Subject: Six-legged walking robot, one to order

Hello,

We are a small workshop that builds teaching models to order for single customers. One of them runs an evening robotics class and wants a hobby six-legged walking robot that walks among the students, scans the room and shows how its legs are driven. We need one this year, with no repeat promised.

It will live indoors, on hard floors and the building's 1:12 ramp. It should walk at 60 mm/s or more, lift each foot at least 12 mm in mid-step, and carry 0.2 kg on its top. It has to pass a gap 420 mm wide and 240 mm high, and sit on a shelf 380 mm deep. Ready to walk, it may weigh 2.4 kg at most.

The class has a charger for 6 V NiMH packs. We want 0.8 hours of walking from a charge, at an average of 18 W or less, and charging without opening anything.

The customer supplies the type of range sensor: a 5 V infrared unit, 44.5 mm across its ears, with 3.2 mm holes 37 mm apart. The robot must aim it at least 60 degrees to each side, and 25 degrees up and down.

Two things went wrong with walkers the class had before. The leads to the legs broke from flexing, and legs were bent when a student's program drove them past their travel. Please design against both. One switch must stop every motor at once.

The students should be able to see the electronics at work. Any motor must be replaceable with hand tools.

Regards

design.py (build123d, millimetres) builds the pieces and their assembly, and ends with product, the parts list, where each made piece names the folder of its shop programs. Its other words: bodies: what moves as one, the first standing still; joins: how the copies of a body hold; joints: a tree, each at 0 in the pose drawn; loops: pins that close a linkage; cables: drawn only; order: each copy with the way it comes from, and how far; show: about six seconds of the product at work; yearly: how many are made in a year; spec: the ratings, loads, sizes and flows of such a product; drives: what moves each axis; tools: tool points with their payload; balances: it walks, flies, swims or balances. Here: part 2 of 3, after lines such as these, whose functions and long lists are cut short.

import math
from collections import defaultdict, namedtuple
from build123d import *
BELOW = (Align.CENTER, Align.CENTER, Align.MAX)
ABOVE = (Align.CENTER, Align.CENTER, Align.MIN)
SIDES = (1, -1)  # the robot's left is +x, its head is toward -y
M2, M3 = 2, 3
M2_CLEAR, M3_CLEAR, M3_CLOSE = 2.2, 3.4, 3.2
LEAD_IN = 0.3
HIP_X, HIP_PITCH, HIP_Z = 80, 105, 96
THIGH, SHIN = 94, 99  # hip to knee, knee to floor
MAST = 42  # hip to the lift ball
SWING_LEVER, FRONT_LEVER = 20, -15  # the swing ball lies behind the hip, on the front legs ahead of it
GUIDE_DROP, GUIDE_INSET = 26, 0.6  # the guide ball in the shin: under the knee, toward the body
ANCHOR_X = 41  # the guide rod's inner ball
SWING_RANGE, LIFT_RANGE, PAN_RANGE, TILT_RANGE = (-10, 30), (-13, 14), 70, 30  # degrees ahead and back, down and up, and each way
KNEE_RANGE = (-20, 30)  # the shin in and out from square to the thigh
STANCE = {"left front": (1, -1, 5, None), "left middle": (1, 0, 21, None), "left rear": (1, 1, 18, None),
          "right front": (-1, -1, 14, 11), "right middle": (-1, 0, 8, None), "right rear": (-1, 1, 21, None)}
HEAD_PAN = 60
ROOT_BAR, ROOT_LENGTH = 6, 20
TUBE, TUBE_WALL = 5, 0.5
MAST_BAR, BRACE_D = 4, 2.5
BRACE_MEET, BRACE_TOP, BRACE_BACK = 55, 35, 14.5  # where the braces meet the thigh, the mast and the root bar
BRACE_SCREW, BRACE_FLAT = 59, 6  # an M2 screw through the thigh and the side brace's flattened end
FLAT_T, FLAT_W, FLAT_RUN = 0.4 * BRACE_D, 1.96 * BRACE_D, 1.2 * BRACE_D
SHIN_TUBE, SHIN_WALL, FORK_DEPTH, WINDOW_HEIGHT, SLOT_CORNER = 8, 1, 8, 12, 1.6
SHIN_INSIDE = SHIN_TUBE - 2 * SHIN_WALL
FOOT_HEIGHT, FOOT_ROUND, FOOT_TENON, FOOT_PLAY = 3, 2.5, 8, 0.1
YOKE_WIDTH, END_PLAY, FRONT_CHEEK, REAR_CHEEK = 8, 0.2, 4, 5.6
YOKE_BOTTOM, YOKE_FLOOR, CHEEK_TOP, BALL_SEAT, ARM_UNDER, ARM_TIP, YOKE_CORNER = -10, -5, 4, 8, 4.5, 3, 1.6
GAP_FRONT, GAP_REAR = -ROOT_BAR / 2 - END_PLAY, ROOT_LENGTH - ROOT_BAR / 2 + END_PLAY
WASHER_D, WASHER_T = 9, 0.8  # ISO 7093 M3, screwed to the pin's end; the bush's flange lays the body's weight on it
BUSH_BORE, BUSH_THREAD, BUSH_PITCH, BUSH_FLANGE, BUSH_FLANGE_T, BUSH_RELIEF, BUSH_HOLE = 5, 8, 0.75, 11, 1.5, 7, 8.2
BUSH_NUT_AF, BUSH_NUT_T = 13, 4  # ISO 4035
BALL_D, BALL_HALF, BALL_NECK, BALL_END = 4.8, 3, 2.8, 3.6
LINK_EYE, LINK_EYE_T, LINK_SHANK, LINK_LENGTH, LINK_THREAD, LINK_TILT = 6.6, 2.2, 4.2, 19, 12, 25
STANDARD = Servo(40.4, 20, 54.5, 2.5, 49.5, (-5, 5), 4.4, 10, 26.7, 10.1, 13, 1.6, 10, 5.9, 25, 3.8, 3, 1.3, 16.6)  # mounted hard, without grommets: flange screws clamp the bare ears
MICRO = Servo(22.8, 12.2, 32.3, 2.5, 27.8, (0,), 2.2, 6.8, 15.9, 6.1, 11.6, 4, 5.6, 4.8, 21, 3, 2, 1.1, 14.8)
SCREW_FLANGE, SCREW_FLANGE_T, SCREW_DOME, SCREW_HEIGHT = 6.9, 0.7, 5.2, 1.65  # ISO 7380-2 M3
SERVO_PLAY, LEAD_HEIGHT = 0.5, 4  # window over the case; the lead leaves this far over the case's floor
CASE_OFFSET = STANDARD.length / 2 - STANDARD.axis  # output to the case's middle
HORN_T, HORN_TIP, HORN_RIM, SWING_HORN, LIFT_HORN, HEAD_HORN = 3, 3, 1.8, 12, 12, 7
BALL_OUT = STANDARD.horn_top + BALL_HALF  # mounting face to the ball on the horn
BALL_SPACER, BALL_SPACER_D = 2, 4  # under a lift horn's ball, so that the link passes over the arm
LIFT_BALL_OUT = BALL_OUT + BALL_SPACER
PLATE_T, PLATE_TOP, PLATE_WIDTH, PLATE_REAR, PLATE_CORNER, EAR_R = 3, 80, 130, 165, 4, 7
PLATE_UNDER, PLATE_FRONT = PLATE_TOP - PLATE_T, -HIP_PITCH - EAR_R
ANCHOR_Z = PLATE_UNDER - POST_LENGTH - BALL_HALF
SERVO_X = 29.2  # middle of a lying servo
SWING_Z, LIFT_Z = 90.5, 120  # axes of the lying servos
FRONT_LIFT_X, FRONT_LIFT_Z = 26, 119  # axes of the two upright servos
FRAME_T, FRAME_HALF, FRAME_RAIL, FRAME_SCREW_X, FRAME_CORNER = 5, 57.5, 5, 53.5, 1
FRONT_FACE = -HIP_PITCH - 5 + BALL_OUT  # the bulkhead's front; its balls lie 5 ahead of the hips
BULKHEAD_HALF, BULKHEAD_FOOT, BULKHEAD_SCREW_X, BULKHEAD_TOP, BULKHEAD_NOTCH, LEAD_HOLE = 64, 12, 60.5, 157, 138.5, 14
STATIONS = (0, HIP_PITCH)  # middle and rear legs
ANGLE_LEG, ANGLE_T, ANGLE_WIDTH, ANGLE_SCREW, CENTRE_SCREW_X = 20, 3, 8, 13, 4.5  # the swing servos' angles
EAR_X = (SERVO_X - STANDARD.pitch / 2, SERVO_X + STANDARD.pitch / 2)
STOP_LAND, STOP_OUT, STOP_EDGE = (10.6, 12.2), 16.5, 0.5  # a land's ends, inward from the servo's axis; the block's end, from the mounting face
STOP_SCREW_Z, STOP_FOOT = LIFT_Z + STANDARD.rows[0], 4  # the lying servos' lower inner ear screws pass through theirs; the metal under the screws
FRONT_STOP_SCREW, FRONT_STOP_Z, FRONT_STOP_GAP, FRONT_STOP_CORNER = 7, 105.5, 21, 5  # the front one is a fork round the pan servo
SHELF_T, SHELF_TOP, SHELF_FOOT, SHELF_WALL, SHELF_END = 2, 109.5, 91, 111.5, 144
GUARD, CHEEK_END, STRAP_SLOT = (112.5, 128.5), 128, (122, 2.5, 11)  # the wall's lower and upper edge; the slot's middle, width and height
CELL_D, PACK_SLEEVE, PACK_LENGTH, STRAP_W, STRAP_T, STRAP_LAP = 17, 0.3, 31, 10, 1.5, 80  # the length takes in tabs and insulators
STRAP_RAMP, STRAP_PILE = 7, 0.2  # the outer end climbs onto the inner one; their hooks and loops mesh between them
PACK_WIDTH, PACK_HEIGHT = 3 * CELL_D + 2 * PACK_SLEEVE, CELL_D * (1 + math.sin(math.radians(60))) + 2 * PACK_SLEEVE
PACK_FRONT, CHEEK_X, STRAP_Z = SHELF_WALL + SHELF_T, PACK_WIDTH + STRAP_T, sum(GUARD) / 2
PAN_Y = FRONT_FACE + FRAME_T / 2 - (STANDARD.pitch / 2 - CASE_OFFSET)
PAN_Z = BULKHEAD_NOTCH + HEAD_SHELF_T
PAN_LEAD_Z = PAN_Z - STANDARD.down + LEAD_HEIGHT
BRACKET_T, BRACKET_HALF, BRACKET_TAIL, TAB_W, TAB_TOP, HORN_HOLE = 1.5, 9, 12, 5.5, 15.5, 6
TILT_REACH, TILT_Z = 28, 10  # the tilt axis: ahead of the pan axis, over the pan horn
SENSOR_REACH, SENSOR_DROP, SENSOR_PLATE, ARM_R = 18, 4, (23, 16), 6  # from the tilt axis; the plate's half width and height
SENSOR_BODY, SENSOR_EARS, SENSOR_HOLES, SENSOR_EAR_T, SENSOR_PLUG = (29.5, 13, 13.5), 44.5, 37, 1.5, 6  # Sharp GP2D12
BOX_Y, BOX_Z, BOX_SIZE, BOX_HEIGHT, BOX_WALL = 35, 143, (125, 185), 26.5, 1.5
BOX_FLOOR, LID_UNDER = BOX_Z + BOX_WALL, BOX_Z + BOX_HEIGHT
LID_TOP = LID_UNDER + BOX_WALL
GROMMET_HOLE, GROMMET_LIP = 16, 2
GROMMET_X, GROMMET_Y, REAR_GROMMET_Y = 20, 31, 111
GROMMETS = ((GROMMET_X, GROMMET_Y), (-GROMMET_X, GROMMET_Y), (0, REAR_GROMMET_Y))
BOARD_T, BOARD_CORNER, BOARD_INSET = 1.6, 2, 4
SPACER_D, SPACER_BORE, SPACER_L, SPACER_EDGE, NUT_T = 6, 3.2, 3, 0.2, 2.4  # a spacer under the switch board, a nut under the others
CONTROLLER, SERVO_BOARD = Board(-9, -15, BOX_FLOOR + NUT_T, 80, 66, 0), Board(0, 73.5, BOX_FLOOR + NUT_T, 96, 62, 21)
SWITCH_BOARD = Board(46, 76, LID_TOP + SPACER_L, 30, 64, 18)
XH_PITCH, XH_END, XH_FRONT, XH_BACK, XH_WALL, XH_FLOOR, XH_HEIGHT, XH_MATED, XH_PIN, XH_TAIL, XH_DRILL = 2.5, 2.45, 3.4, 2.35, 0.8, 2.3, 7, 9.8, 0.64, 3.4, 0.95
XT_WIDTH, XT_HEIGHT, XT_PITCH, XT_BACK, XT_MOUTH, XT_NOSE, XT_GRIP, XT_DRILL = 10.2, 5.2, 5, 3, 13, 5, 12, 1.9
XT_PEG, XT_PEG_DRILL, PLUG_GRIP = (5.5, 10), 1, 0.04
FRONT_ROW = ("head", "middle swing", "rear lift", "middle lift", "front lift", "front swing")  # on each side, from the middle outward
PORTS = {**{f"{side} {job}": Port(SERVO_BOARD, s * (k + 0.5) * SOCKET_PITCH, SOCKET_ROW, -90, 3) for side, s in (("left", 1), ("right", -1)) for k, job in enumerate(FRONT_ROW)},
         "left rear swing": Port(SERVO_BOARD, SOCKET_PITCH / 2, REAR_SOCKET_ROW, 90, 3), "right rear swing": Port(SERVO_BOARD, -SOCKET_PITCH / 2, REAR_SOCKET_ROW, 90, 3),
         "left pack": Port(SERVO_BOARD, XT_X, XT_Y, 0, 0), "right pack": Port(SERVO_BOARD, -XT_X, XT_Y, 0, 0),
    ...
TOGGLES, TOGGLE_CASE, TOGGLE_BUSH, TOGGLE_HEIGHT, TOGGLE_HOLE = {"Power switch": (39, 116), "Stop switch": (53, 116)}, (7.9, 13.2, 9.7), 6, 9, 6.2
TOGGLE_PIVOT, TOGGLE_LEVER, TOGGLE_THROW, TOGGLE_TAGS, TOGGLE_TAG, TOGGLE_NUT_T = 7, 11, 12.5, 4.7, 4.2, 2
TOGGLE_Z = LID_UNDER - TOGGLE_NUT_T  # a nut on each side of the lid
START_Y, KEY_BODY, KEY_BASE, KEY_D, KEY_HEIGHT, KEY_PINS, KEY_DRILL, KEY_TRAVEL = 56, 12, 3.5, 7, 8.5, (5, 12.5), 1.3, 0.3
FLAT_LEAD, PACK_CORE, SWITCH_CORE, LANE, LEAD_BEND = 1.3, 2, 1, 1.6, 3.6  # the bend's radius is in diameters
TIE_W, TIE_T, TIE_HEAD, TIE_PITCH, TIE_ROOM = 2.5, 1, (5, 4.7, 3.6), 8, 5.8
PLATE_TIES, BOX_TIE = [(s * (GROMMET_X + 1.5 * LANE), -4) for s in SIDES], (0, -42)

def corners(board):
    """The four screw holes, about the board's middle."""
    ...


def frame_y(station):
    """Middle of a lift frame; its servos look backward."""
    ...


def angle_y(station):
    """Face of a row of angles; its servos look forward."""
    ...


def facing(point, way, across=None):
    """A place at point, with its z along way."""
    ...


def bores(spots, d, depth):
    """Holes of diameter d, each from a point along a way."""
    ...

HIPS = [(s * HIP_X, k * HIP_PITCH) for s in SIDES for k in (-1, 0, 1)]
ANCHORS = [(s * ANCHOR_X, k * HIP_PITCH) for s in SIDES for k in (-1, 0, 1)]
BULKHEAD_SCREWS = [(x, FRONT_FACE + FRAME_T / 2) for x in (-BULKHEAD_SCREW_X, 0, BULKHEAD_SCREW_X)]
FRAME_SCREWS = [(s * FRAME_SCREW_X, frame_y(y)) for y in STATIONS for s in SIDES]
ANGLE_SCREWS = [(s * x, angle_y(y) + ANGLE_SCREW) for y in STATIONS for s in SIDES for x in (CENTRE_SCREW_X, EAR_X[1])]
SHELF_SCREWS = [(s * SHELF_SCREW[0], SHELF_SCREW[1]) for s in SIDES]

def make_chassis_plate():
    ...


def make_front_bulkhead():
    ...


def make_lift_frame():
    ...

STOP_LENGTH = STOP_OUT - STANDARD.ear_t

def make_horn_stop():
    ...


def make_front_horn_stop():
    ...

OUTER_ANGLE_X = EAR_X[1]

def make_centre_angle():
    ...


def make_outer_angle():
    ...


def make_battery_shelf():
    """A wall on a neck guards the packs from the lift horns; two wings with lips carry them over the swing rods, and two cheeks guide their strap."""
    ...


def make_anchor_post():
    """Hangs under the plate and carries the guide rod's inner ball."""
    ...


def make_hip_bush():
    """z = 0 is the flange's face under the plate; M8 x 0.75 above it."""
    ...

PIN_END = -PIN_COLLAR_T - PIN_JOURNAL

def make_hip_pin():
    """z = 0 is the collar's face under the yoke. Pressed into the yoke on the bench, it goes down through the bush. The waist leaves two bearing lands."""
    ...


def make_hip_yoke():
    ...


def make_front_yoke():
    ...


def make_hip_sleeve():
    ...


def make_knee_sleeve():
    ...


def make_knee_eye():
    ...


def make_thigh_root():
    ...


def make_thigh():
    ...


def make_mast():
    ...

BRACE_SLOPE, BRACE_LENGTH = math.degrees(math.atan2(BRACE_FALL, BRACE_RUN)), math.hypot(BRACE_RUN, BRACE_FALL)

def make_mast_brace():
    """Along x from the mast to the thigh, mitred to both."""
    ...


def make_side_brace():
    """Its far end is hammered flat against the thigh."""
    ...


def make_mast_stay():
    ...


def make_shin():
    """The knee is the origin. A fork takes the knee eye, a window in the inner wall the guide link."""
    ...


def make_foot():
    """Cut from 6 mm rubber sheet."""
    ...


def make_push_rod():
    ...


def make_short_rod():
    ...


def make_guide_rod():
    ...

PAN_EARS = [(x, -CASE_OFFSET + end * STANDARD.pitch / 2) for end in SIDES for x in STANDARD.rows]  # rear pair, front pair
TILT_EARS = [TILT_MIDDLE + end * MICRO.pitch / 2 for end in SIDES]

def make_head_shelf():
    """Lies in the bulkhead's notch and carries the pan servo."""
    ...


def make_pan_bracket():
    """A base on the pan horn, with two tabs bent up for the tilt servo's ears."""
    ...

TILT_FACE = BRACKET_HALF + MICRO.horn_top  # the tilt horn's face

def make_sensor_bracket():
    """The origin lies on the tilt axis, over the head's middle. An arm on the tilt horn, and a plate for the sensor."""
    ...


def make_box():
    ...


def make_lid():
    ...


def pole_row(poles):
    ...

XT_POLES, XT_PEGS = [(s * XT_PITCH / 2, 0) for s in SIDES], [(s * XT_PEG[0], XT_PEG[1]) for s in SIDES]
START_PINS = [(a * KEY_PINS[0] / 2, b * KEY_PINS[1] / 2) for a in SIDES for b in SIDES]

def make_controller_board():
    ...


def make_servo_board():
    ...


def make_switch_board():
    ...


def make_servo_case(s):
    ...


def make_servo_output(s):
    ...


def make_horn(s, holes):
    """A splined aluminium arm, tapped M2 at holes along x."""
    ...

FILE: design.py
def make_link_socket():
    """The ball's centre is the origin, the eye's axis is z, the shank runs along x."""
    with BuildPart() as socket:
        with BuildSketch():
            with BuildLine():
                Polyline((2, 0), (2, LINK_EYE_T / 2), (LINK_LENGTH - LINK_THREAD - 1, LINK_SHANK / 2), (LINK_LENGTH, LINK_SHANK / 2), (LINK_LENGTH, 0), close=True)
            make_face()
        revolve(axis=Axis.X)
        Cylinder(LINK_EYE / 2, LINK_EYE_T)
        Sphere(BALL_D / 2 + 0.02, mode=Mode.SUBTRACT)
        bores([((LINK_LENGTH, 0, 0), (-1, 0, 0))], M2, LINK_THREAD)
    return socket.part


def make_link_ball():
    neck = math.sqrt(BALL_D**2 - BALL_NECK**2) / 2
    with BuildPart() as ball:
        with BuildSketch(Plane.XZ):
            with BuildLine():
                ThreePointArc((BALL_NECK / 2, -neck), (BALL_D / 2, 0), (BALL_NECK / 2, neck))
                Polyline((BALL_NECK / 2, neck), (BALL_END / 2, BALL_HALF), (M2 / 2 + 0.05, BALL_HALF), (M2 / 2 + 0.05, -BALL_HALF), (BALL_END / 2, -BALL_HALF), (BALL_NECK / 2, -neck))
            make_face()
        revolve(axis=Axis.Z)
    return ball.part


def make_screw(d, length):
    """M3: ISO 7045 pan head with a cross recess. M2: ISO 4762 socket cap."""
    head, high = {M2: (3.8, 2), M3: (5.6, 2.4)}[d]
    with BuildPart() as screw:
        Cylinder(head / 2, high, align=ABOVE)
        fillet(screw.edges().group_by(Axis.Z)[-1], 1.2 if d == M3 else 0.2)
        Cylinder(d / 2, length, align=BELOW)
        chamfer(screw.edges().group_by(Axis.Z)[0], 0.12 * d)
        with BuildSketch(Plane.XY.offset(high)):
            if d == M3:
                Rectangle(3, 0.7)
                Rectangle(0.7, 3)
            else:
                RegularPolygon(0.75, 6, major_radius=False)
        extrude(amount=-0.55 * high, mode=Mode.SUBTRACT)
    return screw.part


def make_nut(d, across, high, collar=0.0):
    """A hexagon nut; collar is the height of a lock nut's nylon ring."""
    with BuildPart() as nut:
        with BuildSketch():
            RegularPolygon(across / 2, 6, major_radius=False)
        extrude(amount=high)
        if collar:
            Cylinder(0.47 * across, high + collar, align=ABOVE)
        Hole(d / 2)
    return nut.part


def make_flange_screw(length):
    """ISO 7380-2 M3: a button head with a flange, which spans a servo's ear hole."""
    with BuildPart() as screw:
        Cylinder(SCREW_DOME / 2, SCREW_HEIGHT, align=ABOVE)
        fillet(screw.edges().group_by(Axis.Z)[-1], 0.9)
        Cylinder(SCREW_FLANGE / 2, SCREW_FLANGE_T, align=ABOVE)
        Cylinder(M3 / 2, length, align=BELOW)
        chamfer(screw.edges().group_by(Axis.Z)[0], 0.12 * M3)
        with BuildSketch(Plane.XY.offset(SCREW_HEIGHT)):
            RegularPolygon(1, 6, major_radius=False)
        extrude(amount=-1.1, mode=Mode.SUBTRACT)
    return screw.part


def make_grommet(hole, panel, lip):
    """z = 0 is the panel's upper face."""
    bore, r = hole / 2 - lip, hole / 2 + lip
    with BuildPart() as grommet:
        with BuildSketch(Plane.XZ) as section:
            Polygon((bore, -panel - lip), (r, -panel - lip), (r, -panel), (hole / 2, -panel), (hole / 2, 0), (r, 0), (r, lip), (bore, lip), align=None)
            fillet(section.vertices().group_by(Axis.Y)[0] + section.vertices().group_by(Axis.Y)[-1], 0.4 * lip)
        revolve(axis=Axis.Z)
    return grommet.part


def make_pack():
    """Three cells below and two above, along y, in a shrink sleeve."""
    r = CELL_D / 2 + PACK_SLEEVE
    with BuildPart() as pack:
        with BuildSketch(Plane.XZ):
            with BuildSketch(mode=Mode.PRIVATE) as core:
                Polygon((-CELL_D, r), (CELL_D, r), (CELL_D / 2, PACK_HEIGHT - r), (-CELL_D / 2, PACK_HEIGHT - r), align=None)
            offset(core.sketch, amount=r)
        extrude(amount=-PACK_LENGTH)
        fillet(pack.faces().filter_by(Axis.Y).edges(), SHELF_T)
    return pack.part


def make_strap():
    """One turn: along the wall's front, round each cheek and in through its slot, then round both packs.
    Behind them one end lies on the other, hooks on loops, over 80 x 10 mm; that holds 60 N, and the packs weigh 2.3."""
    t, cheek, slot, back = STRAP_T, CHEEK_X + SHELF_T, STRAP_SLOT[0] - STRAP_T / 2, PACK_FRONT + PACK_LENGTH
    half = [(cheek, SHELF_WALL), (cheek, slot), (PACK_WIDTH, slot), (PACK_WIDTH, back)]
    with BuildSketch() as held:
        Polygon(*half, *[(-x, y) for x, y in reversed(half)], align=None)
        fillet(held.vertices().group_by(Axis.Y)[0], 2 * SHELF_T)
        fillet(held.vertices().group_by(Axis.Y)[-1], SHELF_T)
    end, ramp, over = STRAP_LAP / 2, STRAP_LAP / 2 + STRAP_RAMP, back + t + STRAP_PILE
    with BuildPart() as strap:
        with BuildSketch():
            offset(held.sketch, amount=t)
            add(held.sketch, mode=Mode.SUBTRACT)
            with Locations((end, back)):
                Rectangle(STRAP_RAMP, 4 * t, align=(Align.MIN, Align.CENTER), mode=Mode.SUBTRACT)
            Polygon((ramp, back), (ramp, back + t), (end + t, over + t), (-end, over + t), (-end, over), (end + t, over), align=None)
        extrude(amount=STRAP_W / 2, both=True)
    return strap.part


def make_range_sensor():
    """Its back is z = 0, and it looks along z."""
    width, height, depth = SENSOR_BODY
    with BuildPart() as sensor:
        with BuildSketch():
            SlotOverall(SENSOR_EARS, SENSOR_EARS - SENSOR_HOLES)
            with Locations(*[(s * SENSOR_HOLES / 2, 0) for s in SIDES]):
                Circle(M3_CLOSE / 2, mode=Mode.SUBTRACT)
        extrude(amount=SENSOR_EAR_T)
        Box(width, height, 6.3, align=ABOVE)
        Box(width, 8.4, depth - 2, align=ABOVE)
        with Locations((-10, 0, 0)):
            Box(7.5, 7.2, depth, align=ABOVE)  # emitter
        with Locations((5.6, 0, 0)):
            Box(16.3, 7.2, depth, align=ABOVE)  # receiver
        bores([((x, 0, depth), (0, 0, -1)) for x in (-10, 10)], 5.5, 1)  # lenses
        with Locations((0, (height + SENSOR_PLUG) / 2, 1)):
            Box(10, SENSOR_PLUG, 4.5, align=ABOVE)  # its socket with the plug in it
    return sensor.part


def make_spacer(d, bore, length):
    with BuildPart() as spacer:
        Cylinder(d / 2, length, align=ABOVE)
        chamfer(spacer.edges().filter_by(GeomType.CIRCLE), SPACER_EDGE)
        Hole(bore / 2)
    return spacer.part


def make_washer():
    with BuildPart() as washer:
        Cylinder(WASHER_D / 2, WASHER_T, align=ABOVE)
        fillet(washer.edges().group_by(Axis.Z)[-1], 0.2 * WASHER_T)  # the punch rolls one edge over
        Hole(M3_CLOSE / 2)
    return washer.part


def make_tie():
    """Through two holes in a panel, whose far face is z = 0, and round the leads on its near face."""
    with BuildPart() as tie:
        with BuildSketch(Plane.XZ):
            with Locations((0, TIE_ROOM / 2)):
                RectangleRounded(TIE_PITCH + TIE_T, TIE_ROOM + 2 * TIE_T, TIE_T)
                Rectangle(TIE_PITCH - TIE_T, TIE_ROOM, mode=Mode.SUBTRACT)
        extrude(amount=TIE_W / 2, both=True)
        with Locations((0, 0, TIE_ROOM)):
            Box(*TIE_HEAD, align=ABOVE)  # the head, without its ratchet
    return tie.part


XH_MIDDLE = (XH_BACK - XH_FRONT) / 2


def xh_section(poles, grip=0.0):
    """The plug's section, with the two ribs that key it."""
    with BuildSketch() as section:
        with Locations((0, XH_MIDDLE)):
            Rectangle((poles - 1) * XH_PITCH + 2 * (XH_END - XH_WALL), XH_FRONT + XH_BACK - 2 * XH_WALL + grip)
        with Locations(*[(x, XH_BACK) for x, _ in pole_row(poles)[::poles - 1]]):
            Rectangle(1, 2 * XH_WALL, align=(Align.CENTER, Align.MAX))
    return section.sketch


def make_xh_socket(poles):
    """Stands on the board at z = 0."""
    section = xh_section(poles)
    with BuildPart() as socket:
        with Locations((0, XH_MIDDLE, 0)):
            Box((poles - 1) * XH_PITCH + 2 * XH_END, XH_FRONT + XH_BACK, XH_HEIGHT, align=ABOVE)
        with BuildSketch(Plane.XY.offset(XH_FLOOR)):
            add(section)
        extrude(amount=XH_HEIGHT, mode=Mode.SUBTRACT)
        with Locations(*pole_row(poles)):
            Box(XH_PIN, XH_PIN, XH_TAIL, align=BELOW)
    return socket.part


def make_xh_plug(poles):
    section = xh_section(poles, PLUG_GRIP)
    with BuildPart() as plug:
        with BuildSketch(Plane.XY.offset(XH_FLOOR)):
            add(section)
        extrude(amount=XH_MATED - XH_FLOOR)
        with Locations((0, XH_MIDDLE, XH_MATED)):
            Box((poles - 1) * XH_PITCH + 2 * XH_END, XH_FRONT + XH_BACK - 2 * XH_WALL, XH_WALL, align=BELOW)  # the flange that a nail pulls
    return plug.part


def xt_body(inset, start, end):
    """An XT30's section along y; two chamfers at the minus side key it."""
    with BuildPart() as body:
        with BuildSketch(Plane.XZ.offset(-start)) as section:
            with Locations((0, XT_HEIGHT / 2)):
                Rectangle(XT_WIDTH - 2 * inset, XT_HEIGHT - 2 * inset)
            chamfer(section.vertices().group_by(Axis.X)[-1], 1.2)
        extrude(amount=start - end)
    return body.part


def make_xt_socket():
    shell, mouth = xt_body(0, XT_BACK, XT_MOUTH), xt_body(0.5, XT_MOUTH - XT_NOSE, XT_MOUTH)
    with BuildPart() as socket:
        add(shell)
        add(mouth, mode=Mode.SUBTRACT)
        with Locations(*[(x, y, XT_HEIGHT / 2) for x, y in XT_POLES]):
            Cylinder(0.8, XT_HEIGHT / 2 + XH_TAIL, align=BELOW)
            with Locations((0, 1.1, 0)):
                Box(1.6, XT_BACK + 0.8, 1.6)
        with Locations(*[(x, y, XT_HEIGHT / 2) for x, y in XT_PEGS]):
            Box(1, 0.8, XT_HEIGHT / 4, align=BELOW)
            Cylinder(0.4, XT_HEIGHT / 2 + XH_TAIL, align=BELOW)
    return socket.part


def make_xt_plug():
    grip, nose = xt_body(0, XT_MOUTH, XT_MOUTH + XT_GRIP), xt_body(0.5 - PLUG_GRIP / 2, XT_MOUTH - XT_NOSE, XT_MOUTH)
    with BuildPart() as plug:
        add(grip)
        add(nose)
    return plug.part


def make_toggle_case():
    """z = 0 is the case's top; the bush is M6 x 0.75, and the lever swings along y."""
    with BuildPart() as case:
        Box(*TOGGLE_CASE, align=BELOW)
        chamfer(case.edges().group_by(Axis.Z)[0], 0.5)
        Cylinder(TOGGLE_BUSH / 2, TOGGLE_HEIGHT, align=ABOVE)
        chamfer(case.edges().group_by(Axis.Z)[-1], LEAD_IN)
        bores([((0, 0, TOGGLE_HEIGHT), (0, 0, -1))], 4.4, TOGGLE_HEIGHT - TOGGLE_PIVOT + 2.2)
        with Locations(*[(0, k * TOGGLE_TAGS, -TOGGLE_CASE[2]) for k in (-1, 0, 1)]):
            Box(2, 0.8, TOGGLE_TAG, align=BELOW)
    return case.part


def make_toggle_lever():
    """Its pivot is the origin."""
    with BuildPart() as lever:
        Sphere(2.15)
        Cone(1, 1.5, TOGGLE_LEVER, align=ABOVE)
        with Locations((0, 0, TOGGLE_LEVER)):
            Sphere(1.5)
    return lever.part


def make_key_body():
    with BuildPart() as body:
        Box(KEY_BODY, KEY_BODY, KEY_BASE, align=ABOVE)
        Cylinder(KEY_D / 2 + 1, KEY_BASE + 2, align=ABOVE)
        bores([((0, 0, KEY_BASE - KEY_TRAVEL), (0, 0, 1))], KEY_D + 0.2, KEY_HEIGHT)
        with Locations(*[(x, y, 1) for x, y in START_PINS]):
            Box(0.9, 0.6, XH_TAIL + 1, align=BELOW)
    return body.part


def make_key_button():
    with BuildPart() as button:
        with Locations((0, 0, KEY_BASE)):
            Cylinder(KEY_D / 2, KEY_HEIGHT - KEY_BASE, align=ABOVE)
        fillet(button.edges().group_by(Axis.Z)[-1], 0.8)
    return button.part


# ---------------------------------------------------------------- the linkage

X, Y, Z = Vector(1, 0, 0), Vector(0, 1, 0), Vector(0, 0, 1)


def spot(place, x=0.0, y=0.0, z=0.0):
    return (place * Pos(x, y, z)).position


def heading(place, way):
    return spot(place, *way) - place.position


def crank_angle(centre, rest, toward, far, length):
    """Degrees that a crank turns from the arm rest toward the arm toward, for a rod of that length to reach far."""
    gap = far - centre
    a, b, c = gap.dot(rest), gap.dot(toward), (gap.length**2 + rest.length**2 - length**2) / 2
    return min((math.degrees(math.atan2(b, a) + s * math.acos(c / math.hypot(a, b))) for s in SIDES), key=abs)


class Leg:
    """Where a leg's links, balls and horns lie at a swing and a lift."""

    def __init__(self, side, station, swing=0.0, lift=0.0):
        self.side, self.station, self.swing = side, station, swing
        y, front = station * HIP_PITCH, station < 0
        hip = Vector(side * HIP_X, y, HIP_Z)
        self.lever = FRONT_LEVER if front else SWING_LEVER
        self.anchor = Vector(side * ANCHOR_X, y, ANCHOR_Z)
        # each servo: the middle of its output on the mounting face, its shaft, the end where the output is, and its horn's length
        self.servos = {"swing": (Vector(side * (SERVO_X + CASE_OFFSET), FRONT_FACE, SWING_Z), -Y, X * side, SWING_HORN),
                       "lift": (Vector(side * FRONT_LIFT_X, FRONT_FACE, FRONT_LIFT_Z), -Y, -Z, LIFT_HORN)} if front else {
                       "swing": (Vector(side * (SERVO_X - CASE_OFFSET), angle_y(y), SWING_Z), -Y, X * -side, SWING_HORN),
                       "lift": (Vector(side * (SERVO_X - CASE_OFFSET), frame_y(y) + FRAME_T / 2, LIFT_Z), Y, X * -side, LIFT_HORN)}
        self.yoke = Pos(hip) * Rot(Z=side * swing)
        guide = (hip + Vector(side * (THIGH - GUIDE_INSET), 0, -GUIDE_DROP) - self.anchor).length
        self.lift = lift or 0.0
        for _ in range(1 if lift is not None else 8):
            self.thigh = self.yoke * Rot(Y=-side * self.lift)
            knee = Pos(spot(self.thigh, side * THIGH)) * Rot(Z=side * swing)
            self.lean = crank_angle(knee.position, heading(knee, (-side * GUIDE_INSET, 0, -GUIDE_DROP)), heading(knee, (side * GUIDE_DROP, 0, -GUIDE_INSET)), self.anchor, guide)
            self.shin = knee * Rot(Y=-side * self.lean)
            if lift is None:
                sole = min(spot(self.shin, s * (SHIN_TUBE / 2 - FOOT_ROUND), 0, FOOT_ROUND - SHIN).Z for s in SIDES) - FOOT_ROUND
                self.lift -= math.degrees(sole / THIGH)
        self.guide_ball = spot(self.shin, -side * GUIDE_INSET, 0, -GUIDE_DROP)
        self.outer = {"swing": spot(self.yoke, 0, self.lever, BALL_SEAT + BALL_HALF), "lift": spot(self.thigh, z=MAST)}
        neutral = {"swing": hip + Vector(0, self.lever, BALL_SEAT + BALL_HALF), "lift": hip + Z * MAST}
        self.horn = {}  # degrees from upright, about +y
        for job, (at, shaft, _, arm) in self.servos.items():
            centre = at + shaft * (LIFT_BALL_OUT if job == "lift" else BALL_OUT)
            self.horn[job] = crank_angle(centre, Z * arm, X * arm, self.outer[job], (neutral[job] - centre - Z * arm).length)


# ---------------------------------------------------------------- places, bodies, joints and order

places, bodies = defaultdict(list), defaultdict(list, chassis=[])
joins, joints, loops, drives, cables = [], [], [], [], []
# The servos at 6 V: lasting and stall torque in N m, and degrees a second.
# With the payload, a tripod's lone leg bears 11 N and asks 0.30 N m of its lift servo, 0.323 at the stride's end, for half of each stride.
STRONG, PLAIN, SMALL = ({"rated": rated, "peak": peak, "speed": speed} for rated, peak, speed in ((0.33, 1.0, 350), (0.13, 0.4, 315), (0.06, 0.18, 600)))


def put(piece, place, body="chassis"):
    """Notes one more copy of a piece, and gives its name."""
    places[piece].append(place)
    bodies[body].append(f"{piece}-{len(places[piece])}")
    return bodies[body][-1]


def step(copies, way, travel=30):
    return {"put": [copies] if isinstance(copies, str) else list(copies), "from": list(way), "travel": travel}


def group(name, *steps):
    return {"group": name, "steps": list(steps)}


def first(*copies):
    return {"put": list(copies)}


def screws(piece, points, way, body="chassis"):
    """The step that fits screws or nuts at points, from the side that way points to."""
    return step([put(piece, facing(p, way), body) for p in points], way)


def hinge(name, on, moves, at, axis, low, high, **more):
    joints.append({"name": name, "type": "hinge", "on": on, "moves": moves, "at": list(at), "axis": list(axis), "range": [round(low, 1), round(high, 1)], **more})


def servo(kind, horn, s, at, shaft, end, arm, on, moves):
    """A servo with its horn along arm: its case, its output, the step that seats it, and those that fit its horn."""
    place, turned_to = facing(at, shaft, end), facing(at, shaft, arm)
    case, output, lever = put(f"{kind} case", place, on), put(f"{kind} output", turned_to, moves), put(horn, turned_to, moves)
    centre = screws(f"Screw {'M3x6' if s.screw == M3 else 'M2x4'}, thread lock", [at + shaft * s.horn_top], shaft, moves)
    return case, output, step([case, output], shaft, 40), [step(lever, shaft), centre]


def ear_points(s, at, shaft, end):
    return [spot(facing(at, shaft, end), s.axis - s.length / 2 + k * s.pitch / 2, y, s.ear_t) for k in SIDES for y in s.rows]


def push_rod(name, piece, ends):
    """A rod with a ball link at each end. An end is its body, the ball's centre and the way to its screw's head."""
    (inner_body, inner, inner_way), (outer_body, outer, outer_way) = ends
    along = (outer - inner).normalized()
    bar = put(piece, facing((inner + outer) / 2, along), name)
    steps = [first(bar)]
    for (body, centre, way), shank in zip(ends, (along, -along)):
        socket = put("Link socket", facing(centre, way - shank * way.dot(shank), shank), name)
        joins.append([bar, socket, "glue"])  # screwed in to set the length, then locked with a drop of cyanoacrylate
        steps.append(step([socket, put("Link ball", facing(centre, way), body)], -shank, 15))
    # A link tilts 27 degrees from square before it meets its ball's neck, of which the legs use 25, and turns all round; here both count from the stance
    joints.append({"name": name, "type": "ball", "on": inner_body, "moves": name, "at": list(inner), "axis": list(inner_way),
                   "range": {"tilt": [-LINK_TILT, LINK_TILT], "lean": [-LINK_TILT, LINK_TILT], "turn": [-120, 120]}})
    loops.append({"between": [name, outer_body], "type": "ball", "at": list(outer), "axis": list(outer_way)})
    return group(name, *steps)


def thigh_frame(name, leg):
    """A stainless tube, which the torch does not soften, and six pieces of brass, silver-soldered in a jig."""
    body, at, s = f"{name} thigh", leg.thigh, leg.side
    outward = at * Rot(Z=90 - 90 * s)
    root, thigh, mast = put("Thigh root", at, body), put("Thigh", outward, body), put("Mast", at, body)
    eye = put("Knee eye", outward * Pos(THIGH, 0, 0) * Rot(X=90), body)
    brace = put("Mast brace", outward * Pos(MAST_BAR / 2, 0, BRACE_TOP) * Rot(Y=BRACE_SLOPE), body)
    side = put("Side brace", at * Pos(s * ROOT_BAR / 2, BRACE_BACK, 0) * Rot(Y=90 - 90 * s), body)
    stay = put("Mast stay", at * Pos(0, BRACE_BACK, ROOT_BAR / 2) * Rot(Y=-90), body)
    joins.extend([a, b, "solder"] for a, b in ((thigh, root), (mast, root), (eye, thigh), (brace, mast), (brace, thigh), (side, root), (side, thigh), (stay, root), (stay, mast)))
    out, back, up = heading(outward, X), heading(at, Y), heading(at, Z)
    return group(body, first(root), step(thigh, out), step(eye, out), step(mast, up), step(brace, up + out), step(side, back), step(stay, back),
                 screws("Screw M2x8, thread lock", [spot(at, s * BRACE_SCREW, -TUBE / 2)], -back, body), screws("Nut M2", [spot(at, s * BRACE_SCREW, TUBE / 2 + FLAT_T)], back, body))


def fit_leg(name, leg):
    """The steps that set a hip on the plate, build its leg, hang it in the yoke and fit its guide rod."""
    yoke_body, thigh_body, shin_body = (f"{name} {link}" for link in ("yoke", "thigh", "shin"))
    s, back = leg.side, heading(leg.yoke, Y)
    outward, down = leg.shin * Rot(Z=90 - 90 * s), heading(leg.shin, -Z)
    fork = put("Front yoke" if leg.station < 0 else "Hip yoke", leg.yoke, yoke_body)
    pin = put("Hip pin", leg.yoke * Pos(0, 0, YOKE_BOTTOM), yoke_body)
    hip_sleeve = put("Hip sleeve", facing(spot(leg.yoke, y=(GAP_FRONT + GAP_REAR) / 2), back), yoke_body)
    shin, foot = put("Shin", outward, shin_body), put("Foot", outward * Pos(0, SHIN_INSIDE / 2, -SHIN) * Rot(X=90), shin_body)
    knee_sleeve = put("Knee sleeve", facing(leg.shin.position, back), shin_body)
    joins.extend([[pin, fork, "press"], [foot, shin, "glue"]])
    build = group(f"{name} leg", thigh_frame(name, leg), first(f"@{thigh_body}"), step(shin, down), step(foot, down), step([hip_sleeve, knee_sleeve], back),
                  screws("Screw M3x14", [spot(leg.shin, y=-SHIN_TUBE / 2)], -back, shin_body), screws("Lock nut M3", [spot(leg.shin, y=SHIN_TUBE / 2)], back, shin_body))
    guide = push_rod(f"{name} guide rod", "Guide rod", [("chassis", leg.anchor, -Z), (shin_body, leg.guide_ball, -back)])
    # The controller keeps a leg within its swing and its lift; the knee follows its guide rod
    hinge(f"{name} swing", "chassis", yoke_body, leg.yoke.position, Z * s, *[end - leg.swing for end in SWING_RANGE])
    hinge(f"{name} lift", yoke_body, thigh_body, leg.yoke.position, back * -s, *[end - leg.lift for end in LIFT_RANGE])
    hinge(f"{name} knee", thigh_body, shin_body, leg.shin.position, back * -s, *[end - leg.lean + leg.lift for end in KNEE_RANGE])
    out = heading(leg.yoke, X * s)
    pin_end = spot(leg.yoke, z=YOKE_BOTTOM + PIN_END)
    return [group(yoke_body, first(fork), step(pin, -Z)), step(f"@{yoke_body}", Z),
            screws("Thrust washer", [pin_end], -Z, yoke_body), screws("Flange screw M3x6, thread lock", [pin_end - Z * WASHER_T], -Z, yoke_body),
            build, step(f"@{name} leg", Z), screws("Screw M3x30, thread lock", [spot(leg.yoke, y=GAP_FRONT - FRONT_CHEEK)], -back, yoke_body),
            guide, step(f"@{name} guide rod", -out - Z * 0.35, 8),
            screws("Screw M2x12", [leg.guide_ball - back * SHIN_TUBE / 2], -back, shin_body), screws("Lock nut M2", [leg.guide_ball + back * SHIN_TUBE / 2], back, shin_body),
            screws("Screw M2x10, thread lock", [leg.anchor - Z * BALL_HALF], -Z)]


def fit_drive(name, leg, job):
    """One leg servo with its push rod: the steps on its frame, and the screw that later ties the rod to the leg."""
    at, shaft, end, arm = leg.servos[job]
    horn_body, link_body = f"{name} {job} horn", f"{name} {'yoke' if job == 'swing' else 'thigh'}"
    way = heading(Rot(Y=leg.horn[job]), Z)
    case, output, seat, fit_horn = servo(f"{job.capitalize()} servo", f"{job.capitalize()} horn", STANDARD, at, shaft, end, way, "chassis", horn_body)
    inner, up = at + shaft * BALL_OUT + way * arm, Z
    ears = ear_points(STANDARD, at, shaft, end)
    if job == "lift":
        fit_horn.append(screws("Ball spacer", [inner - shaft * BALL_HALF], shaft, horn_body))
        inner, up = inner + shaft * BALL_SPACER, heading(leg.thigh, Z)
        ears = [p for p in ears if math.hypot(abs(p.X) - EAR_X[0], p.Z - STOP_SCREW_Z) > 1]  # but for the one under a horn stop
    piece = "Short rod" if job == "swing" and leg.station < 0 else "Push rod"
    rod_steps = push_rod(f"{name} {job} rod", piece, [(horn_body, inner, shaft), (link_body, leg.outer[job], up)])
    poses = [(end, leg.lift) for end in SWING_RANGE] if job == "swing" else [(leg.swing, end) for end in LIFT_RANGE]
    ends = sorted(Leg(leg.side, leg.station, *pose).horn[job] - leg.horn[job] for pose in poses)
    hinge(f"{name} {job} servo", "chassis", horn_body, at, Y, *ends)
    drives.append({"joint": f"{name} {job} servo", "by": [case, output], **(STRONG if job == "lift" else PLAIN)})
    ear_screw = 6 if job == "swing" and leg.station >= 0 else 8  # into a 3 mm angle, or a 5 mm frame
    steps = [seat, screws(f"Flange screw M3x{ear_screw}, thread lock", ears, shaft), *fit_horn, rod_steps, step(f"@{name} {job} rod", shaft),
             screws(f"Screw M2x{12 if job == 'lift' else 10}, thread lock", [inner + shaft * BALL_HALF], shaft, horn_body)]
    return steps, screws("Screw M2x10, thread lock", [leg.outer[job] + up * BALL_HALF], up, link_body)


def from_below(length, points):
    return screws(f"Screw M3x{length}, thread lock", [(x, y, PLATE_UNDER) for x, y in points], -Z)


def fit_stop(piece, face, way, z, length, screw):
    """A horn stop on the mounting face at y = face, whose servos look along way."""
    end = Vector(0, face, z) + way * STOP_OUT
    return [step(put(piece, Pos(end - way * length / 2) * Rot(Z=90)), way), screws("Screw M3x25, thread lock", [end + X * s * screw for s in SIDES], way)]


def servo_unit(name, carriers, served, feet, screw_length, stop=()):
    """A frame with its servos, horn stop and rods is lowered onto the plate, screwed from below and tied to its legs."""
    fitted = [fit_drive(leg, LEGS[leg], job) for leg, job in served]
    seats = [steps[0] for steps, _ in fitted]
    inside = [first(carriers[0]), *seats, *[step(c, Y) for c in carriers[1:]], *stop, *[s for steps, _ in fitted for s in steps[1:]]]
    return [group(name, *inside), step(f"@{name}", Z, 90), from_below(screw_length, feet), *[tie for _, tie in fitted]]


PAN_BASE = Vector(0, PAN_Y, PAN_Z)
PAN = Pos(PAN_BASE + Z * STANDARD.horn_top) * Rot(Z=HEAD_PAN)
TILT = PAN * Pos(0, -TILT_REACH, TILT_Z)

def fit_head():
    base, pan, tilt, left, ahead = PAN_BASE, PAN, TILT, heading(PAN, X), heading(PAN, -Y)
    shelf = put("Head shelf", Pos(0, PAN_Y, BULKHEAD_NOTCH))
    pan_case, pan_output, pan_seat, pan_horn = servo("Pan servo", "Pan horn", STANDARD, base, Z, Y, ahead, "chassis", "neck")
    tilt_at = spot(tilt, BRACKET_HALF)
    tilt_case, tilt_output, tilt_seat, tilt_horn = servo("Tilt servo", "Tilt horn", MICRO, tilt_at, left, ahead, ahead, "neck", "head")
    sensor = put("Range sensor", facing(spot(tilt, 0, -SENSOR_REACH, -SENSOR_DROP), ahead, left), "head")
    hinge("head pan", "chassis", "neck", base, Z, -PAN_RANGE - HEAD_PAN, PAN_RANGE - HEAD_PAN)
    hinge("head tilt", "neck", "head", tilt.position, -left, -TILT_RANGE, TILT_RANGE)
    drives.append({"joint": "head pan", "by": [pan_case, pan_output], **PLAIN})
    drives.append({"joint": "head tilt", "by": [tilt_case, tilt_output], **SMALL})
    eyes = [(s * SENSOR_HOLES / 2, -SENSOR_REACH, -SENSOR_DROP) for s in SIDES]
    ears = ear_points(STANDARD, base, Z, Y)  # rear pair, front pair
    return [step(put("Bulkhead grommet", facing((0, FRONT_FACE, PAN_LEAD_Z), -Y)), -Y, 10), step(shelf, Z), pan_seat,
            screws("Flange screw M3x10, thread lock", ears[:2], Z), screws("Flange screw M3x10", ears[2:], Z),
            screws("Lock nut M3", [(x, PAN_Y + y, BULKHEAD_NOTCH) for x, y in PAN_EARS[2:]], -Z), *pan_horn,
            step(put("Pan bracket", pan, "neck"), Z), screws("Screw M2x4, thread lock", [spot(pan, 0, s * HEAD_HORN, BRACKET_T) for s in SIDES], Z, "neck"),
            tilt_seat, screws("Screw M2x6, thread lock", ear_points(MICRO, tilt_at, left, ahead), left, "neck"),
            step([put("Nut M2", facing(spot(pan, BRACKET_HALF - BRACKET_T, y, TILT_Z), -left, Z), "neck") for y in TILT_EARS], -left), *tilt_horn,
            group("sensor", first(put("Sensor bracket", tilt, "head")), step(sensor, ahead), screws("Screw M3x8", [spot(tilt, x, y - SENSOR_EAR_T, z) for x, y, z in eyes], ahead, "head"),
                  screws("Lock nut M3", [spot(tilt, x, y + BRACKET_T, z) for x, y, z in eyes], -ahead, "head")),
            {"put": ["@sensor"], "path": [list(left * 3), list(ahead * 40)]},
            screws("Screw M2x4, thread lock", [spot(tilt, TILT_FACE + BRACKET_T, s * HEAD_HORN) for s in SIDES], left, "head")]


def fit_packs(shelf):
    packs, strap = [put("Battery pack", Pos(s * PACK_WIDTH / 2, PACK_FRONT, SHELF_TOP)) for s in SIDES], put("Battery strap", Pos(0, 0, STRAP_Z))
    joins.extend([strap, other, "tie"] for other in (*packs, shelf))  # hook and loop, opened by hand
    return [*[step(pack, Z, 40) for pack in packs], {"put": [strap], "in_place": "tied"}]


def port_place(port):
    """A socket stands on its board; that of the switch board hangs under it."""
    if port.board == SWITCH_BOARD:
        return Pos(port.x, port.y, port.board.z) * Rot(X=180)
    return Pos(port.x, port.y, port.board.z + BOARD_T) * Rot(Z=port.turn)


def fit_board(piece, board, *parts):
    """A board with its sockets, and its four screws. Gives those steps, and those of its plugs."""
    at = lambda z: [(board.x + x, board.y + y, z) for x, y in corners(board)]
    copy, soldered, plugs = put(piece, Pos(board.x, board.y, board.z)), [step(parts, Z, 15)] if parts else [], []
    joins.extend([part, copy, "solder"] for part in parts[:1])
    for port in (p for p in PORTS.values() if p.board == board):
        place, kind = port_place(port), f"XH{port.poles}" if port.poles else "XT30"
        socket, plug = put(f"{kind} socket", place), put(f"{kind} plug", place)
        joins.extend([[socket, copy, "solder"], [plug, socket, "press"]])  # a plug is held by its contacts and catches
        soldered.append(step(socket, heading(place, Z), 8))
        plugs.append(step(plug, heading(place, Z if port.poles else Y), 6 if port.poles else 2 * XT_NOSE))
    built, lowered = group(piece.lower(), first(copy), *soldered), step(f"@{piece.lower()}", Z, 40)
    if board == SWITCH_BOARD:
        lowered = {"put": lowered["put"], "path": [list(Z * TOGGLE_PIVOT), list(heading(Rot(X=-TOGGLE_THROW), Z) * 2 * TOGGLE_LEVER)]}  # along the toggles' levers
        return [built, screws("Board spacer", at(LID_TOP), Z), lowered, screws("Screw M3x12", at(board.z + BOARD_T), Z), screws("Lock nut M3", at(LID_UNDER), -Z)], plugs
    # In the box the screws stand as studs, so that a board comes off from above
    return [built, screws("Screw M3x10", at(BOX_Z), -Z), screws("Nut M3", at(BOX_FLOOR), Z), lowered, screws("Lock nut M3", at(board.z + BOARD_T), Z)], plugs


def fit_ties(panel, points, way):
    ties = [put("Cable tie", facing(point, way, X)) for point in points]
    joins.extend([tie, panel, "tie"] for tie in ties)
    return {"put": ties, "in_place": "tied"}


def fit_toggle(name):
    x, y = TOGGLES[name]
    pivot = (x, y, TOGGLE_Z + TOGGLE_PIVOT)
    case, lever = put(f"{name} case", Pos(x, y, TOGGLE_Z)), put(f"{name} lever", Pos(pivot) * Rot(X=-TOGGLE_THROW), name.lower())
    hinge(name.lower(), "chassis", name.lower(), pivot, X, 0, 2 * TOGGLE_THROW, holds_by=[case, lever])
    past_lever = heading(Rot(X=-TOGGLE_THROW), Z) * TOGGLE_LEVER
    nut = lambda z: {"put": [put("Switch nut", Pos(x, y, z))], "path": [list(Z * (TOGGLE_Z + TOGGLE_HEIGHT + TOGGLE_NUT_T - z)), list(past_lever)]}
    return [group(name.lower(), first(case, lever), nut(LID_UNDER - TOGGLE_NUT_T)), {"put": [f"@{name.lower()}"], "path": [list(Z * -TOGGLE_HEIGHT), list(-past_lever)]}, nut(LID_TOP)]


def fit_box():
    box, lid = put("Box", Pos(0, BOX_Y, BOX_Z)), put("Lid", Pos(0, BOX_Y, LID_TOP) * Rot(Y=180))
    joins.append([lid, box, "snap"])
    grommets = [put("Grommet", Pos(x, y, BOX_FLOOR)) for x, y in GROMMETS]
    start = Pos(SWITCH_BOARD.x, START_Y, SWITCH_BOARD.z + BOARD_T)
    key = [put("Start key body", start), put("Start key button", start, "start key")]
    joints.append({"name": "start key", "type": "slide", "on": "chassis", "moves": "start key", "at": list(start.position), "axis": [0, 0, -1], "range": [0, KEY_TRAVEL], "holds_by": key})
    controller, controller_plugs = fit_board("Controller board", CONTROLLER)
    driver, driver_plugs = fit_board("Servo board", SERVO_BOARD)
    panel, panel_plugs = fit_board("Switch board", SWITCH_BOARD, *key)
    # Liquid thread lock would craze the box, so its screws are ordered with a nylon patch
    return [group("box", first(box), step(grommets, Z), fit_ties(box, [(*BOX_TIE, BOX_FLOOR)], -Z), *controller, *driver), step("@box", Z, 40),
            screws("Screw M3x8, nylon patch", [(x, y, BOX_FLOOR) for x, y in FRAME_SCREWS], Z),
            *controller_plugs, *driver_plugs, group("lid", first(lid), *[s for name in TOGGLES for s in fit_toggle(name)], *panel, *panel_plugs), step("@lid", Z)]


LEGS = {name: Leg(*pose) for name, pose in STANCE.items()}
UPRIGHT = Rot(X=90)  # stands a flat frame on the plate

plate = put("Chassis plate", Pos(0, 0, PLATE_UNDER))
order = [first(plate),
         step([put("Hip bush", Pos(x, y, PLATE_UNDER)) for x, y in HIPS], -Z), screws("Bush nut, thread lock", [(x, y, PLATE_TOP) for x, y in HIPS], Z),
         step([put("Anchor post", Pos(x, y, ANCHOR_Z + BALL_HALF)) for x, y in ANCHORS], -Z), screws("Screw M3x8, thread lock", [(x, y, PLATE_TOP) for x, y in ANCHORS], Z)]
for steps in reversed([fit_leg(name, leg) for name, leg in LEGS.items()]):  # from the rear, so that a driver reaches each hip screw
    order += steps
order += servo_unit("front servos", [put("Front bulkhead", Pos(0, FRONT_FACE + FRAME_T, 0) * UPRIGHT)],
                    [(f"{side} front", job) for job in ("swing", "lift") for side in ("left", "right")], BULKHEAD_SCREWS, 8,
                    fit_stop("Front horn stop", FRONT_FACE, -Y, FRONT_STOP_Z, STOP_OUT, FRONT_STOP_SCREW))
ROWS = dict(zip(("middle", "rear"), STATIONS))
for row, y in ROWS.items():
    angles = [put("Centre angle", Pos(0, angle_y(y), PLATE_TOP))] + [put("Outer angle", Pos(s * OUTER_ANGLE_X, angle_y(y), PLATE_TOP)) for s in SIDES]
    order += servo_unit(f"{row} swing servos", angles, [(f"{side} {row}", "swing") for side in ("left", "right")],
                        [p for p in ANGLE_SCREWS if p[1] == angle_y(y) + ANGLE_SCREW], 6)
battery_shelf = put("Battery shelf", Pos())
order += [step(battery_shelf, Z, 60), screws("Screw M3x10", [(x, y, PLATE_UNDER) for x, y in SHELF_SCREWS], -Z),
          screws("Lock nut M3", [(x, y, PLATE_TOP + SHELF_T) for x, y in SHELF_SCREWS], Z)]
for row, y in ROWS.items():
    order += servo_unit(f"{row} lift servos", [put("Lift frame", Pos(0, frame_y(y) + FRAME_T / 2, 0) * UPRIGHT)],
                        [(f"{side} {row}", "lift") for side in ("left", "right")], [p for p in FRAME_SCREWS if p[1] == frame_y(y)], 8,
                        fit_stop("Horn stop", frame_y(y) + FRAME_T / 2, Y, STOP_SCREW_Z, STOP_LENGTH, EAR_X[0]))
order += [fit_ties(plate, [(x, y, PLATE_UNDER) for x, y in PLATE_TIES], Z)] + fit_head() + fit_packs(battery_shelf) + fit_box()


# ---------------------------------------------------------------- leads

def run(d, *points, body="chassis"):
    """Points and directions along straight lines through points, with the corners rounded."""
    points = [Vector(p) for p in points]
    ways, radius = [(b - a).normalized() for a, b in zip(points, points[1:])], LEAD_BEND * d
    along = [(points[0], ways[0])]
    for corner, before, after in zip(points[1:], ways, ways[1:]):
        half = math.radians(before.get_angle(after)) / 2
        middle = [(corner + (after - before).normalized() * radius * (1 / math.cos(half) - 1), (before + after).normalized())] if half > 0.5 else []
        along += [(corner - before * radius * math.tan(half), before), *middle, (corner + after * radius * math.tan(half), after)]
    along.append((points[-1], ways[-1]))
    kept = [a for a, b in zip(along, along[1:]) if (a[0] - b[0]).length > 0.5] + along[-1:]
    return [[body, [round(v, 2) for v in p], [round(v, 3) for v in way]] for p, way in kept]


def lead(d, finish, *runs):
    cables.append({"d": d, "finish": finish, "through": [point for points in runs for point in points]})


def lead_exit(s, at, shaft, end):
    return spot(facing(at, shaft, end), s.axis - 1.5, 0, LEAD_HEIGHT - s.down)


def plug_top(name, x=0.0):
    return spot(port_place(PORTS[name]), x, XH_MIDDLE, XH_MATED)


ARCH = SERVO_BOARD.z + BOARD_T + XH_MATED + LEAD_BEND * FLAT_LEAD  # leads arch into their plugs at this height, or cross the others just under the lid
OVERPASS, ALONG_PLATE, UNDER_BOX, OVER_GUARD = LID_UNDER - 2.5, PLATE_TOP + 2, BOX_Z - 3.5, GUARD[1] + 2.5
RISER_Y = SWING_LEVER / 2  # between the middle legs' lift rods and swing rods


def into_plug(name, x, y, low, high=ARCH):
    """Up from low at x, y, over, and down into a plug."""
    top = plug_top(name)
    return [(x, y, low), (x, y, high), (top.X, top.Y, high), top]


def under_box(x):
    """From behind the bulkhead along the middle, over the lift frame's upper rail."""
    return [(x, -66, UNDER_BOX), (x, RISER_Y, UNDER_BOX)]


for side, s in (("left", 1), ("right", -1)):
    lane = {job: s * (GROMMET_X + (k - 2.5) * LANE) for k, job in enumerate(FRONT_ROW)}
    start = {f"{row} {job}": lead_exit(STANDARD, *LEGS[f"{side} {row}"].servos[job][:3]) for row in ("front", "middle", "rear") for job in ("swing", "lift")}
    riser = lambda job: [(lane[job], -12, ALONG_PLATE), (lane[job], RISER_Y, ALONG_PLATE), (lane[job], RISER_Y, 118)]
    middle, outside = s * 3, s * (FRAME_HALF - 1)
    p = start["front swing"], start["front lift"], start["middle lift"], start["middle swing"], start["rear lift"], start["rear swing"]
    ways = {"front swing": [(outside, p[0].Y, p[0].Z), (outside, -56, p[0].Z), (lane["front swing"], -34, ALONG_PLATE), *riser("front swing")[1:]],
            "front lift": [(p[1].X, p[1].Y, 103), (p[1].X, -56, 103), (lane["front lift"], -42, ALONG_PLATE), *riser("front lift")[1:]],
            "middle lift": [(middle, p[2].Y, p[2].Z), (middle, p[2].Y, ALONG_PLATE), *riser("middle lift")],
            "middle swing": [(middle, p[3].Y, p[3].Z), (middle, p[3].Y, 106)], "rear lift": [(middle, p[4].Y, p[4].Z), (middle, 50, p[4].Z)]}
    for job, way in ways.items():
        lead(FLAT_LEAD, "#b9a08c plastic", run(FLAT_LEAD, start[job], *way, *into_plug(f"{side} {job}", lane[job], GROMMET_Y, 112 if job == "middle swing" else 124)))
    lead(FLAT_LEAD, "#d8d4c4 plastic", run(FLAT_LEAD, p[5], (middle, p[5].Y, p[5].Z), (middle, p[5].Y, 106), (s * 1.2, 152, OVER_GUARD),
                                           *into_plug(f"{side} rear swing", s * 1.2, REAR_GROMMET_Y - 2.5, OVER_GUARD)))

# The head's three leads: the pan servo's through the bulkhead, the other two in a loop over the pan axis
HEAD_LANE = GROMMET_X - 2.5 * LANE
pan_start = lead_exit(STANDARD, PAN_BASE, Z, Y)
lead(FLAT_LEAD, "black plastic", run(FLAT_LEAD, pan_start, (0, -78, pan_start.Z), *under_box(LANE), *into_plug("left head", HEAD_LANE, GROMMET_Y, 132)))
tilt_start = lead_exit(MICRO, (BRACKET_HALF, 0, 0), X, -Y)
lead(FLAT_LEAD, "black plastic", run(FLAT_LEAD, *[spot(TILT, tilt_start.X, y, z) for y, z in ((tilt_start.Y, 0), (-11.5, 0), (-11.5, 9.5), (TILT_REACH - 12, 9.5))], body="neck"),
     run(FLAT_LEAD, (0, -78, 154), *under_box(0), *into_plug("right head", -HEAD_LANE, GROMMET_Y, 132)))
sensor_top = SENSOR_BODY[1] / 2 + SENSOR_PLUG - SENSOR_DROP
lead(FLAT_LEAD, "black plastic", run(FLAT_LEAD, *[spot(TILT, 0, y, z) for y, z in ((-SENSOR_REACH - 3, sensor_top), (-SENSOR_REACH - 3, 15), (-13, 15))], body="head"),
     run(FLAT_LEAD, spot(TILT, 0, 10, 11), spot(TILT, 0, TILT_REACH - 12, 11), body="neck"),
     run(FLAT_LEAD, (-LANE, -78, 154), *under_box(-LANE), *into_plug("sensor", -GROMMET_X, GROMMET_Y - 3, 134)))

# The packs' cores loop up to their plugs behind the box
for side in ("left", "right"):
    for pole, colour in ((1, "black plastic"), (-1, "red plastic")):
        back, end = PACK_FRONT + PACK_LENGTH, spot(port_place(PORTS[f"{side} pack"]), pole * XT_PITCH / 2, XT_MOUTH + XT_GRIP, XT_HEIGHT / 2)
        lead(PACK_CORE, colour, run(PACK_CORE, (end.X, back, 135), (end.X, back + 8, 135), (end.X, back + 8, end.Z), end))

# In the box: the two toggles, the link between the boards, and the switch board. The lid's leads let it fold over to the left
for k in (0, 1):
    for name, x, y, high in (("Stop switch", 57 - k * LANE, 66, ARCH), ("Power switch", 30 - k * LANE, 109 - k * TOGGLE_TAGS, OVERPASS)):
        tag = Vector(*TOGGLES[name], TOGGLE_Z - TOGGLE_CASE[2] - TOGGLE_TAG) - Y * k * TOGGLE_TAGS
        top, low = plug_top(name.lower(), (0.5 - k) * XH_PITCH), tag.Z - 4
        out, back = ([(x, 104, low), (x, 92, low + 3), (x, y, low + 3)], [(x, top.Y, high)]) if y < top.Y else ([(x, y, low)], [])
        lead(SWITCH_CORE, "#d8d4c4 plastic", run(SWITCH_CORE, tag, (tag.X, tag.Y, low), *out, (x, y, high), *back, (top.X, top.Y, high), top))
for k in (-3, -1, 1, 3):  # each a pair of cores
    start, end = plug_top("controller link", k * XH_PITCH), plug_top("servo link", k * XH_PITCH)
    lead(FLAT_LEAD, "#c9a0a0 plastic", run(FLAT_LEAD, start, (start.X, start.Y, OVERPASS), (end.X, end.Y, OVERPASS), end))
for s in SIDES:
    keys, keys_end, wall = plug_top("keys", s * XH_PITCH), plug_top("controller keys", -s * XH_PITCH), 55 + s * LANE / 2
    lead(FLAT_LEAD, "#20402f plastic", run(FLAT_LEAD, keys, (keys.X, keys.Y, 157), (wall, 52, 157), (wall, 8, ARCH), (keys_end.X, keys_end.Y, ARCH), keys_end))


# ---------------------------------------------------------------- the gait

TRIPODS = (("right front", "left middle", "right rear"), ("left front", "right middle", "left rear"))
# The packs put the centre of gravity 27 mm behind the middle hips, so the stride lies behind them too: 49 mm in two beats, with 22 mm or more to a tripod's edge
STRIDE_MIDDLE, STRIDE, STEP_LIFT, BEAT = 13, 14, 12, 0.35


def gait_move(beat):
    """Four beats a stride: one tripod swings ahead in the air while the other pushes back on the floor; the head scans."""
    move = {"head pan": round(0.9 * PAN_RANGE * math.cos(math.pi * (beat + 1) / 8) - HEAD_PAN), "head tilt": round(0.8 * TILT_RANGE * math.sin(math.pi * (beat + 1) / 4))}
    for k, tripod in enumerate(TRIPODS):
        swing, lift = ((0, STEP_LIFT), (-STRIDE, None), (0, None), (STRIDE, None))[(beat + 2 * k) % 4]
        for name in tripod:
            leg = Leg(*STANCE[name][:2], STRIDE_MIDDLE + swing, lift)
            move.update({f"{name} {job} servo": round(leg.horn[job] - LEGS[name].horn[job], 1) for job in leg.horn})
    return {"move": move, "seconds": BEAT}


def copies(piece, shape):
    return [place * shape for place in places[piece]]


if __name__ == "__main__":
    standard_case, standard_output = make_servo_case(STANDARD), make_servo_output(STANDARD)
    assembly = Compound(children=[
        *copies("Chassis plate", make_chassis_plate()),  # Chassis plate
        *copies("Front bulkhead", make_front_bulkhead()),  # Front bulkhead
        *copies("Lift frame", make_lift_frame()),  # Lift frame
        *copies("Horn stop", make_horn_stop()),  # Horn stop
        *copies("Front horn stop", make_front_horn_stop()),  # Front horn stop
        *copies("Centre angle", make_centre_angle()),  # Centre angle
        *copies("Outer angle", make_outer_angle()),  # Outer angle
        *copies("Battery shelf", make_battery_shelf()),  # Battery shelf
        *copies("Anchor post", make_anchor_post()),  # Anchor post
        *copies("Hip bush", make_hip_bush()),  # Hip bush
        *copies("Hip pin", make_hip_pin()),  # Hip pin
        *copies("Hip yoke", make_hip_yoke()),  # Hip yoke
        *copies("Front yoke", make_front_yoke()),  # Front yoke
        *copies("Hip sleeve", make_hip_sleeve()),  # Hip sleeve
        *copies("Knee sleeve", make_knee_sleeve()),  # Knee sleeve
        *copies("Thigh root", make_thigh_root()),  # Thigh root
        *copies("Thigh", make_thigh()),  # Thigh
        *copies("Knee eye", make_knee_eye()),  # Knee eye
        *copies("Mast", make_mast()),  # Mast
        *copies("Mast brace", make_mast_brace()),  # Mast brace
        *copies("Side brace", make_side_brace()),  # Side brace
        *copies("Mast stay", make_mast_stay()),  # Mast stay
        *copies("Shin", make_shin()),  # Shin
        *copies("Foot", make_foot()),  # Foot
        *copies("Push rod", make_push_rod()),  # Push rod
        *copies("Short rod", make_short_rod()),  # Short rod
        *copies("Guide rod", make_guide_rod()),  # Guide rod
        *copies("Head shelf", make_head_shelf()),  # Head shelf
        *copies("Pan bracket", make_pan_bracket()),  # Pan bracket
        *copies("Sensor bracket", make_sensor_bracket()),  # Sensor bracket
        *copies("Box", make_box()),  # Box
        *copies("Lid", make_lid()),  # Lid
        *copies("Controller board", make_controller_board()),  # Controller board
        *copies("Servo board", make_servo_board()),  # Servo board
        *copies("Switch board", make_switch_board()),  # Switch board
        *copies("Swing servo case", standard_case),  # Swing servo case
        *copies("Swing servo output", standard_output),  # Swing servo output
        *copies("Lift servo case", standard_case),  # Lift servo case
        *copies("Lift servo output", standard_output),  # Lift servo output
        *copies("Swing horn", make_horn(STANDARD, [SWING_HORN])),  # Swing horn
        *copies("Lift horn", make_horn(STANDARD, [LIFT_HORN])),  # Lift horn
        *copies("Pan servo case", standard_case),  # Pan servo case
        *copies("Pan servo output", standard_output),  # Pan servo output
        *copies("Pan horn", make_horn(STANDARD, [HEAD_HORN, -HEAD_HORN])),  # Pan horn
        *copies("Tilt servo case", make_servo_case(MICRO)),  # Tilt servo case
        *copies("Tilt servo output", make_servo_output(MICRO)),  # Tilt servo output
        *copies("Tilt horn", make_horn(MICRO, [HEAD_HORN, -HEAD_HORN])),  # Tilt horn
        *copies("Link socket", make_link_socket()),  # Link socket
        *copies("Link ball", make_link_ball()),  # Link ball
        *copies("Range sensor", make_range_sensor()),  # Range sensor
        *copies("Battery pack", make_pack()),  # Battery pack
        *copies("Battery strap", make_strap()),  # Battery strap
        *copies("Grommet", make_grommet(GROMMET_HOLE, BOX_WALL, GROMMET_LIP)),  # Grommet
        *copies("Bulkhead grommet", make_grommet(LEAD_HOLE, FRAME_T, 1.5)),  # Bulkhead grommet
        *copies("Board spacer", make_spacer(SPACER_D, SPACER_BORE, SPACER_L)),  # Board spacer
        *copies("Ball spacer", make_spacer(BALL_SPACER_D, M2_CLEAR, BALL_SPACER)),  # Ball spacer
        *copies("Thrust washer", make_washer()),  # Thrust washer
        *copies("XH2 socket", make_xh_socket(2)),  # XH2 socket
        *copies("XH2 plug", make_xh_plug(2)),  # XH2 plug
        *copies("XH3 socket", make_xh_socket(3)),  # XH3 socket
        *copies("XH3 plug", make_xh_plug(3)),  # XH3 plug
        *copies("XH4 socket", make_xh_socket(4)),  # XH4 socket
        *copies("XH4 plug", make_xh_plug(4)),  # XH4 plug
        *copies("XH8 socket", make_xh_socket(8)),  # XH8 socket
        *copies("XH8 plug", make_xh_plug(8)),  # XH8 plug
        *copies("XT30 socket", make_xt_socket()),  # XT30 socket
        *copies("XT30 plug", make_xt_plug()),  # XT30 plug
        *copies("Power switch case", make_toggle_case()),  # Power switch case
        *copies("Power switch lever", make_toggle_lever()),  # Power switch lever
        *copies("Stop switch case", make_toggle_case()),  # Stop switch case
        *copies("Stop switch lever", make_toggle_lever()),  # Stop switch lever
        *copies("Switch nut", make_nut(TOGGLE_BUSH, 8, TOGGLE_NUT_T)),  # Switch nut
        *copies("Start key body", make_key_body()),  # Start key body
        *copies("Start key button", make_key_button()),  # Start key button
        *copies("Cable tie", make_tie()),  # Cable tie
        *copies("Bush nut, thread lock", make_nut(BUSH_THREAD, BUSH_NUT_AF, BUSH_NUT_T)),  # Bush nut, thread lock
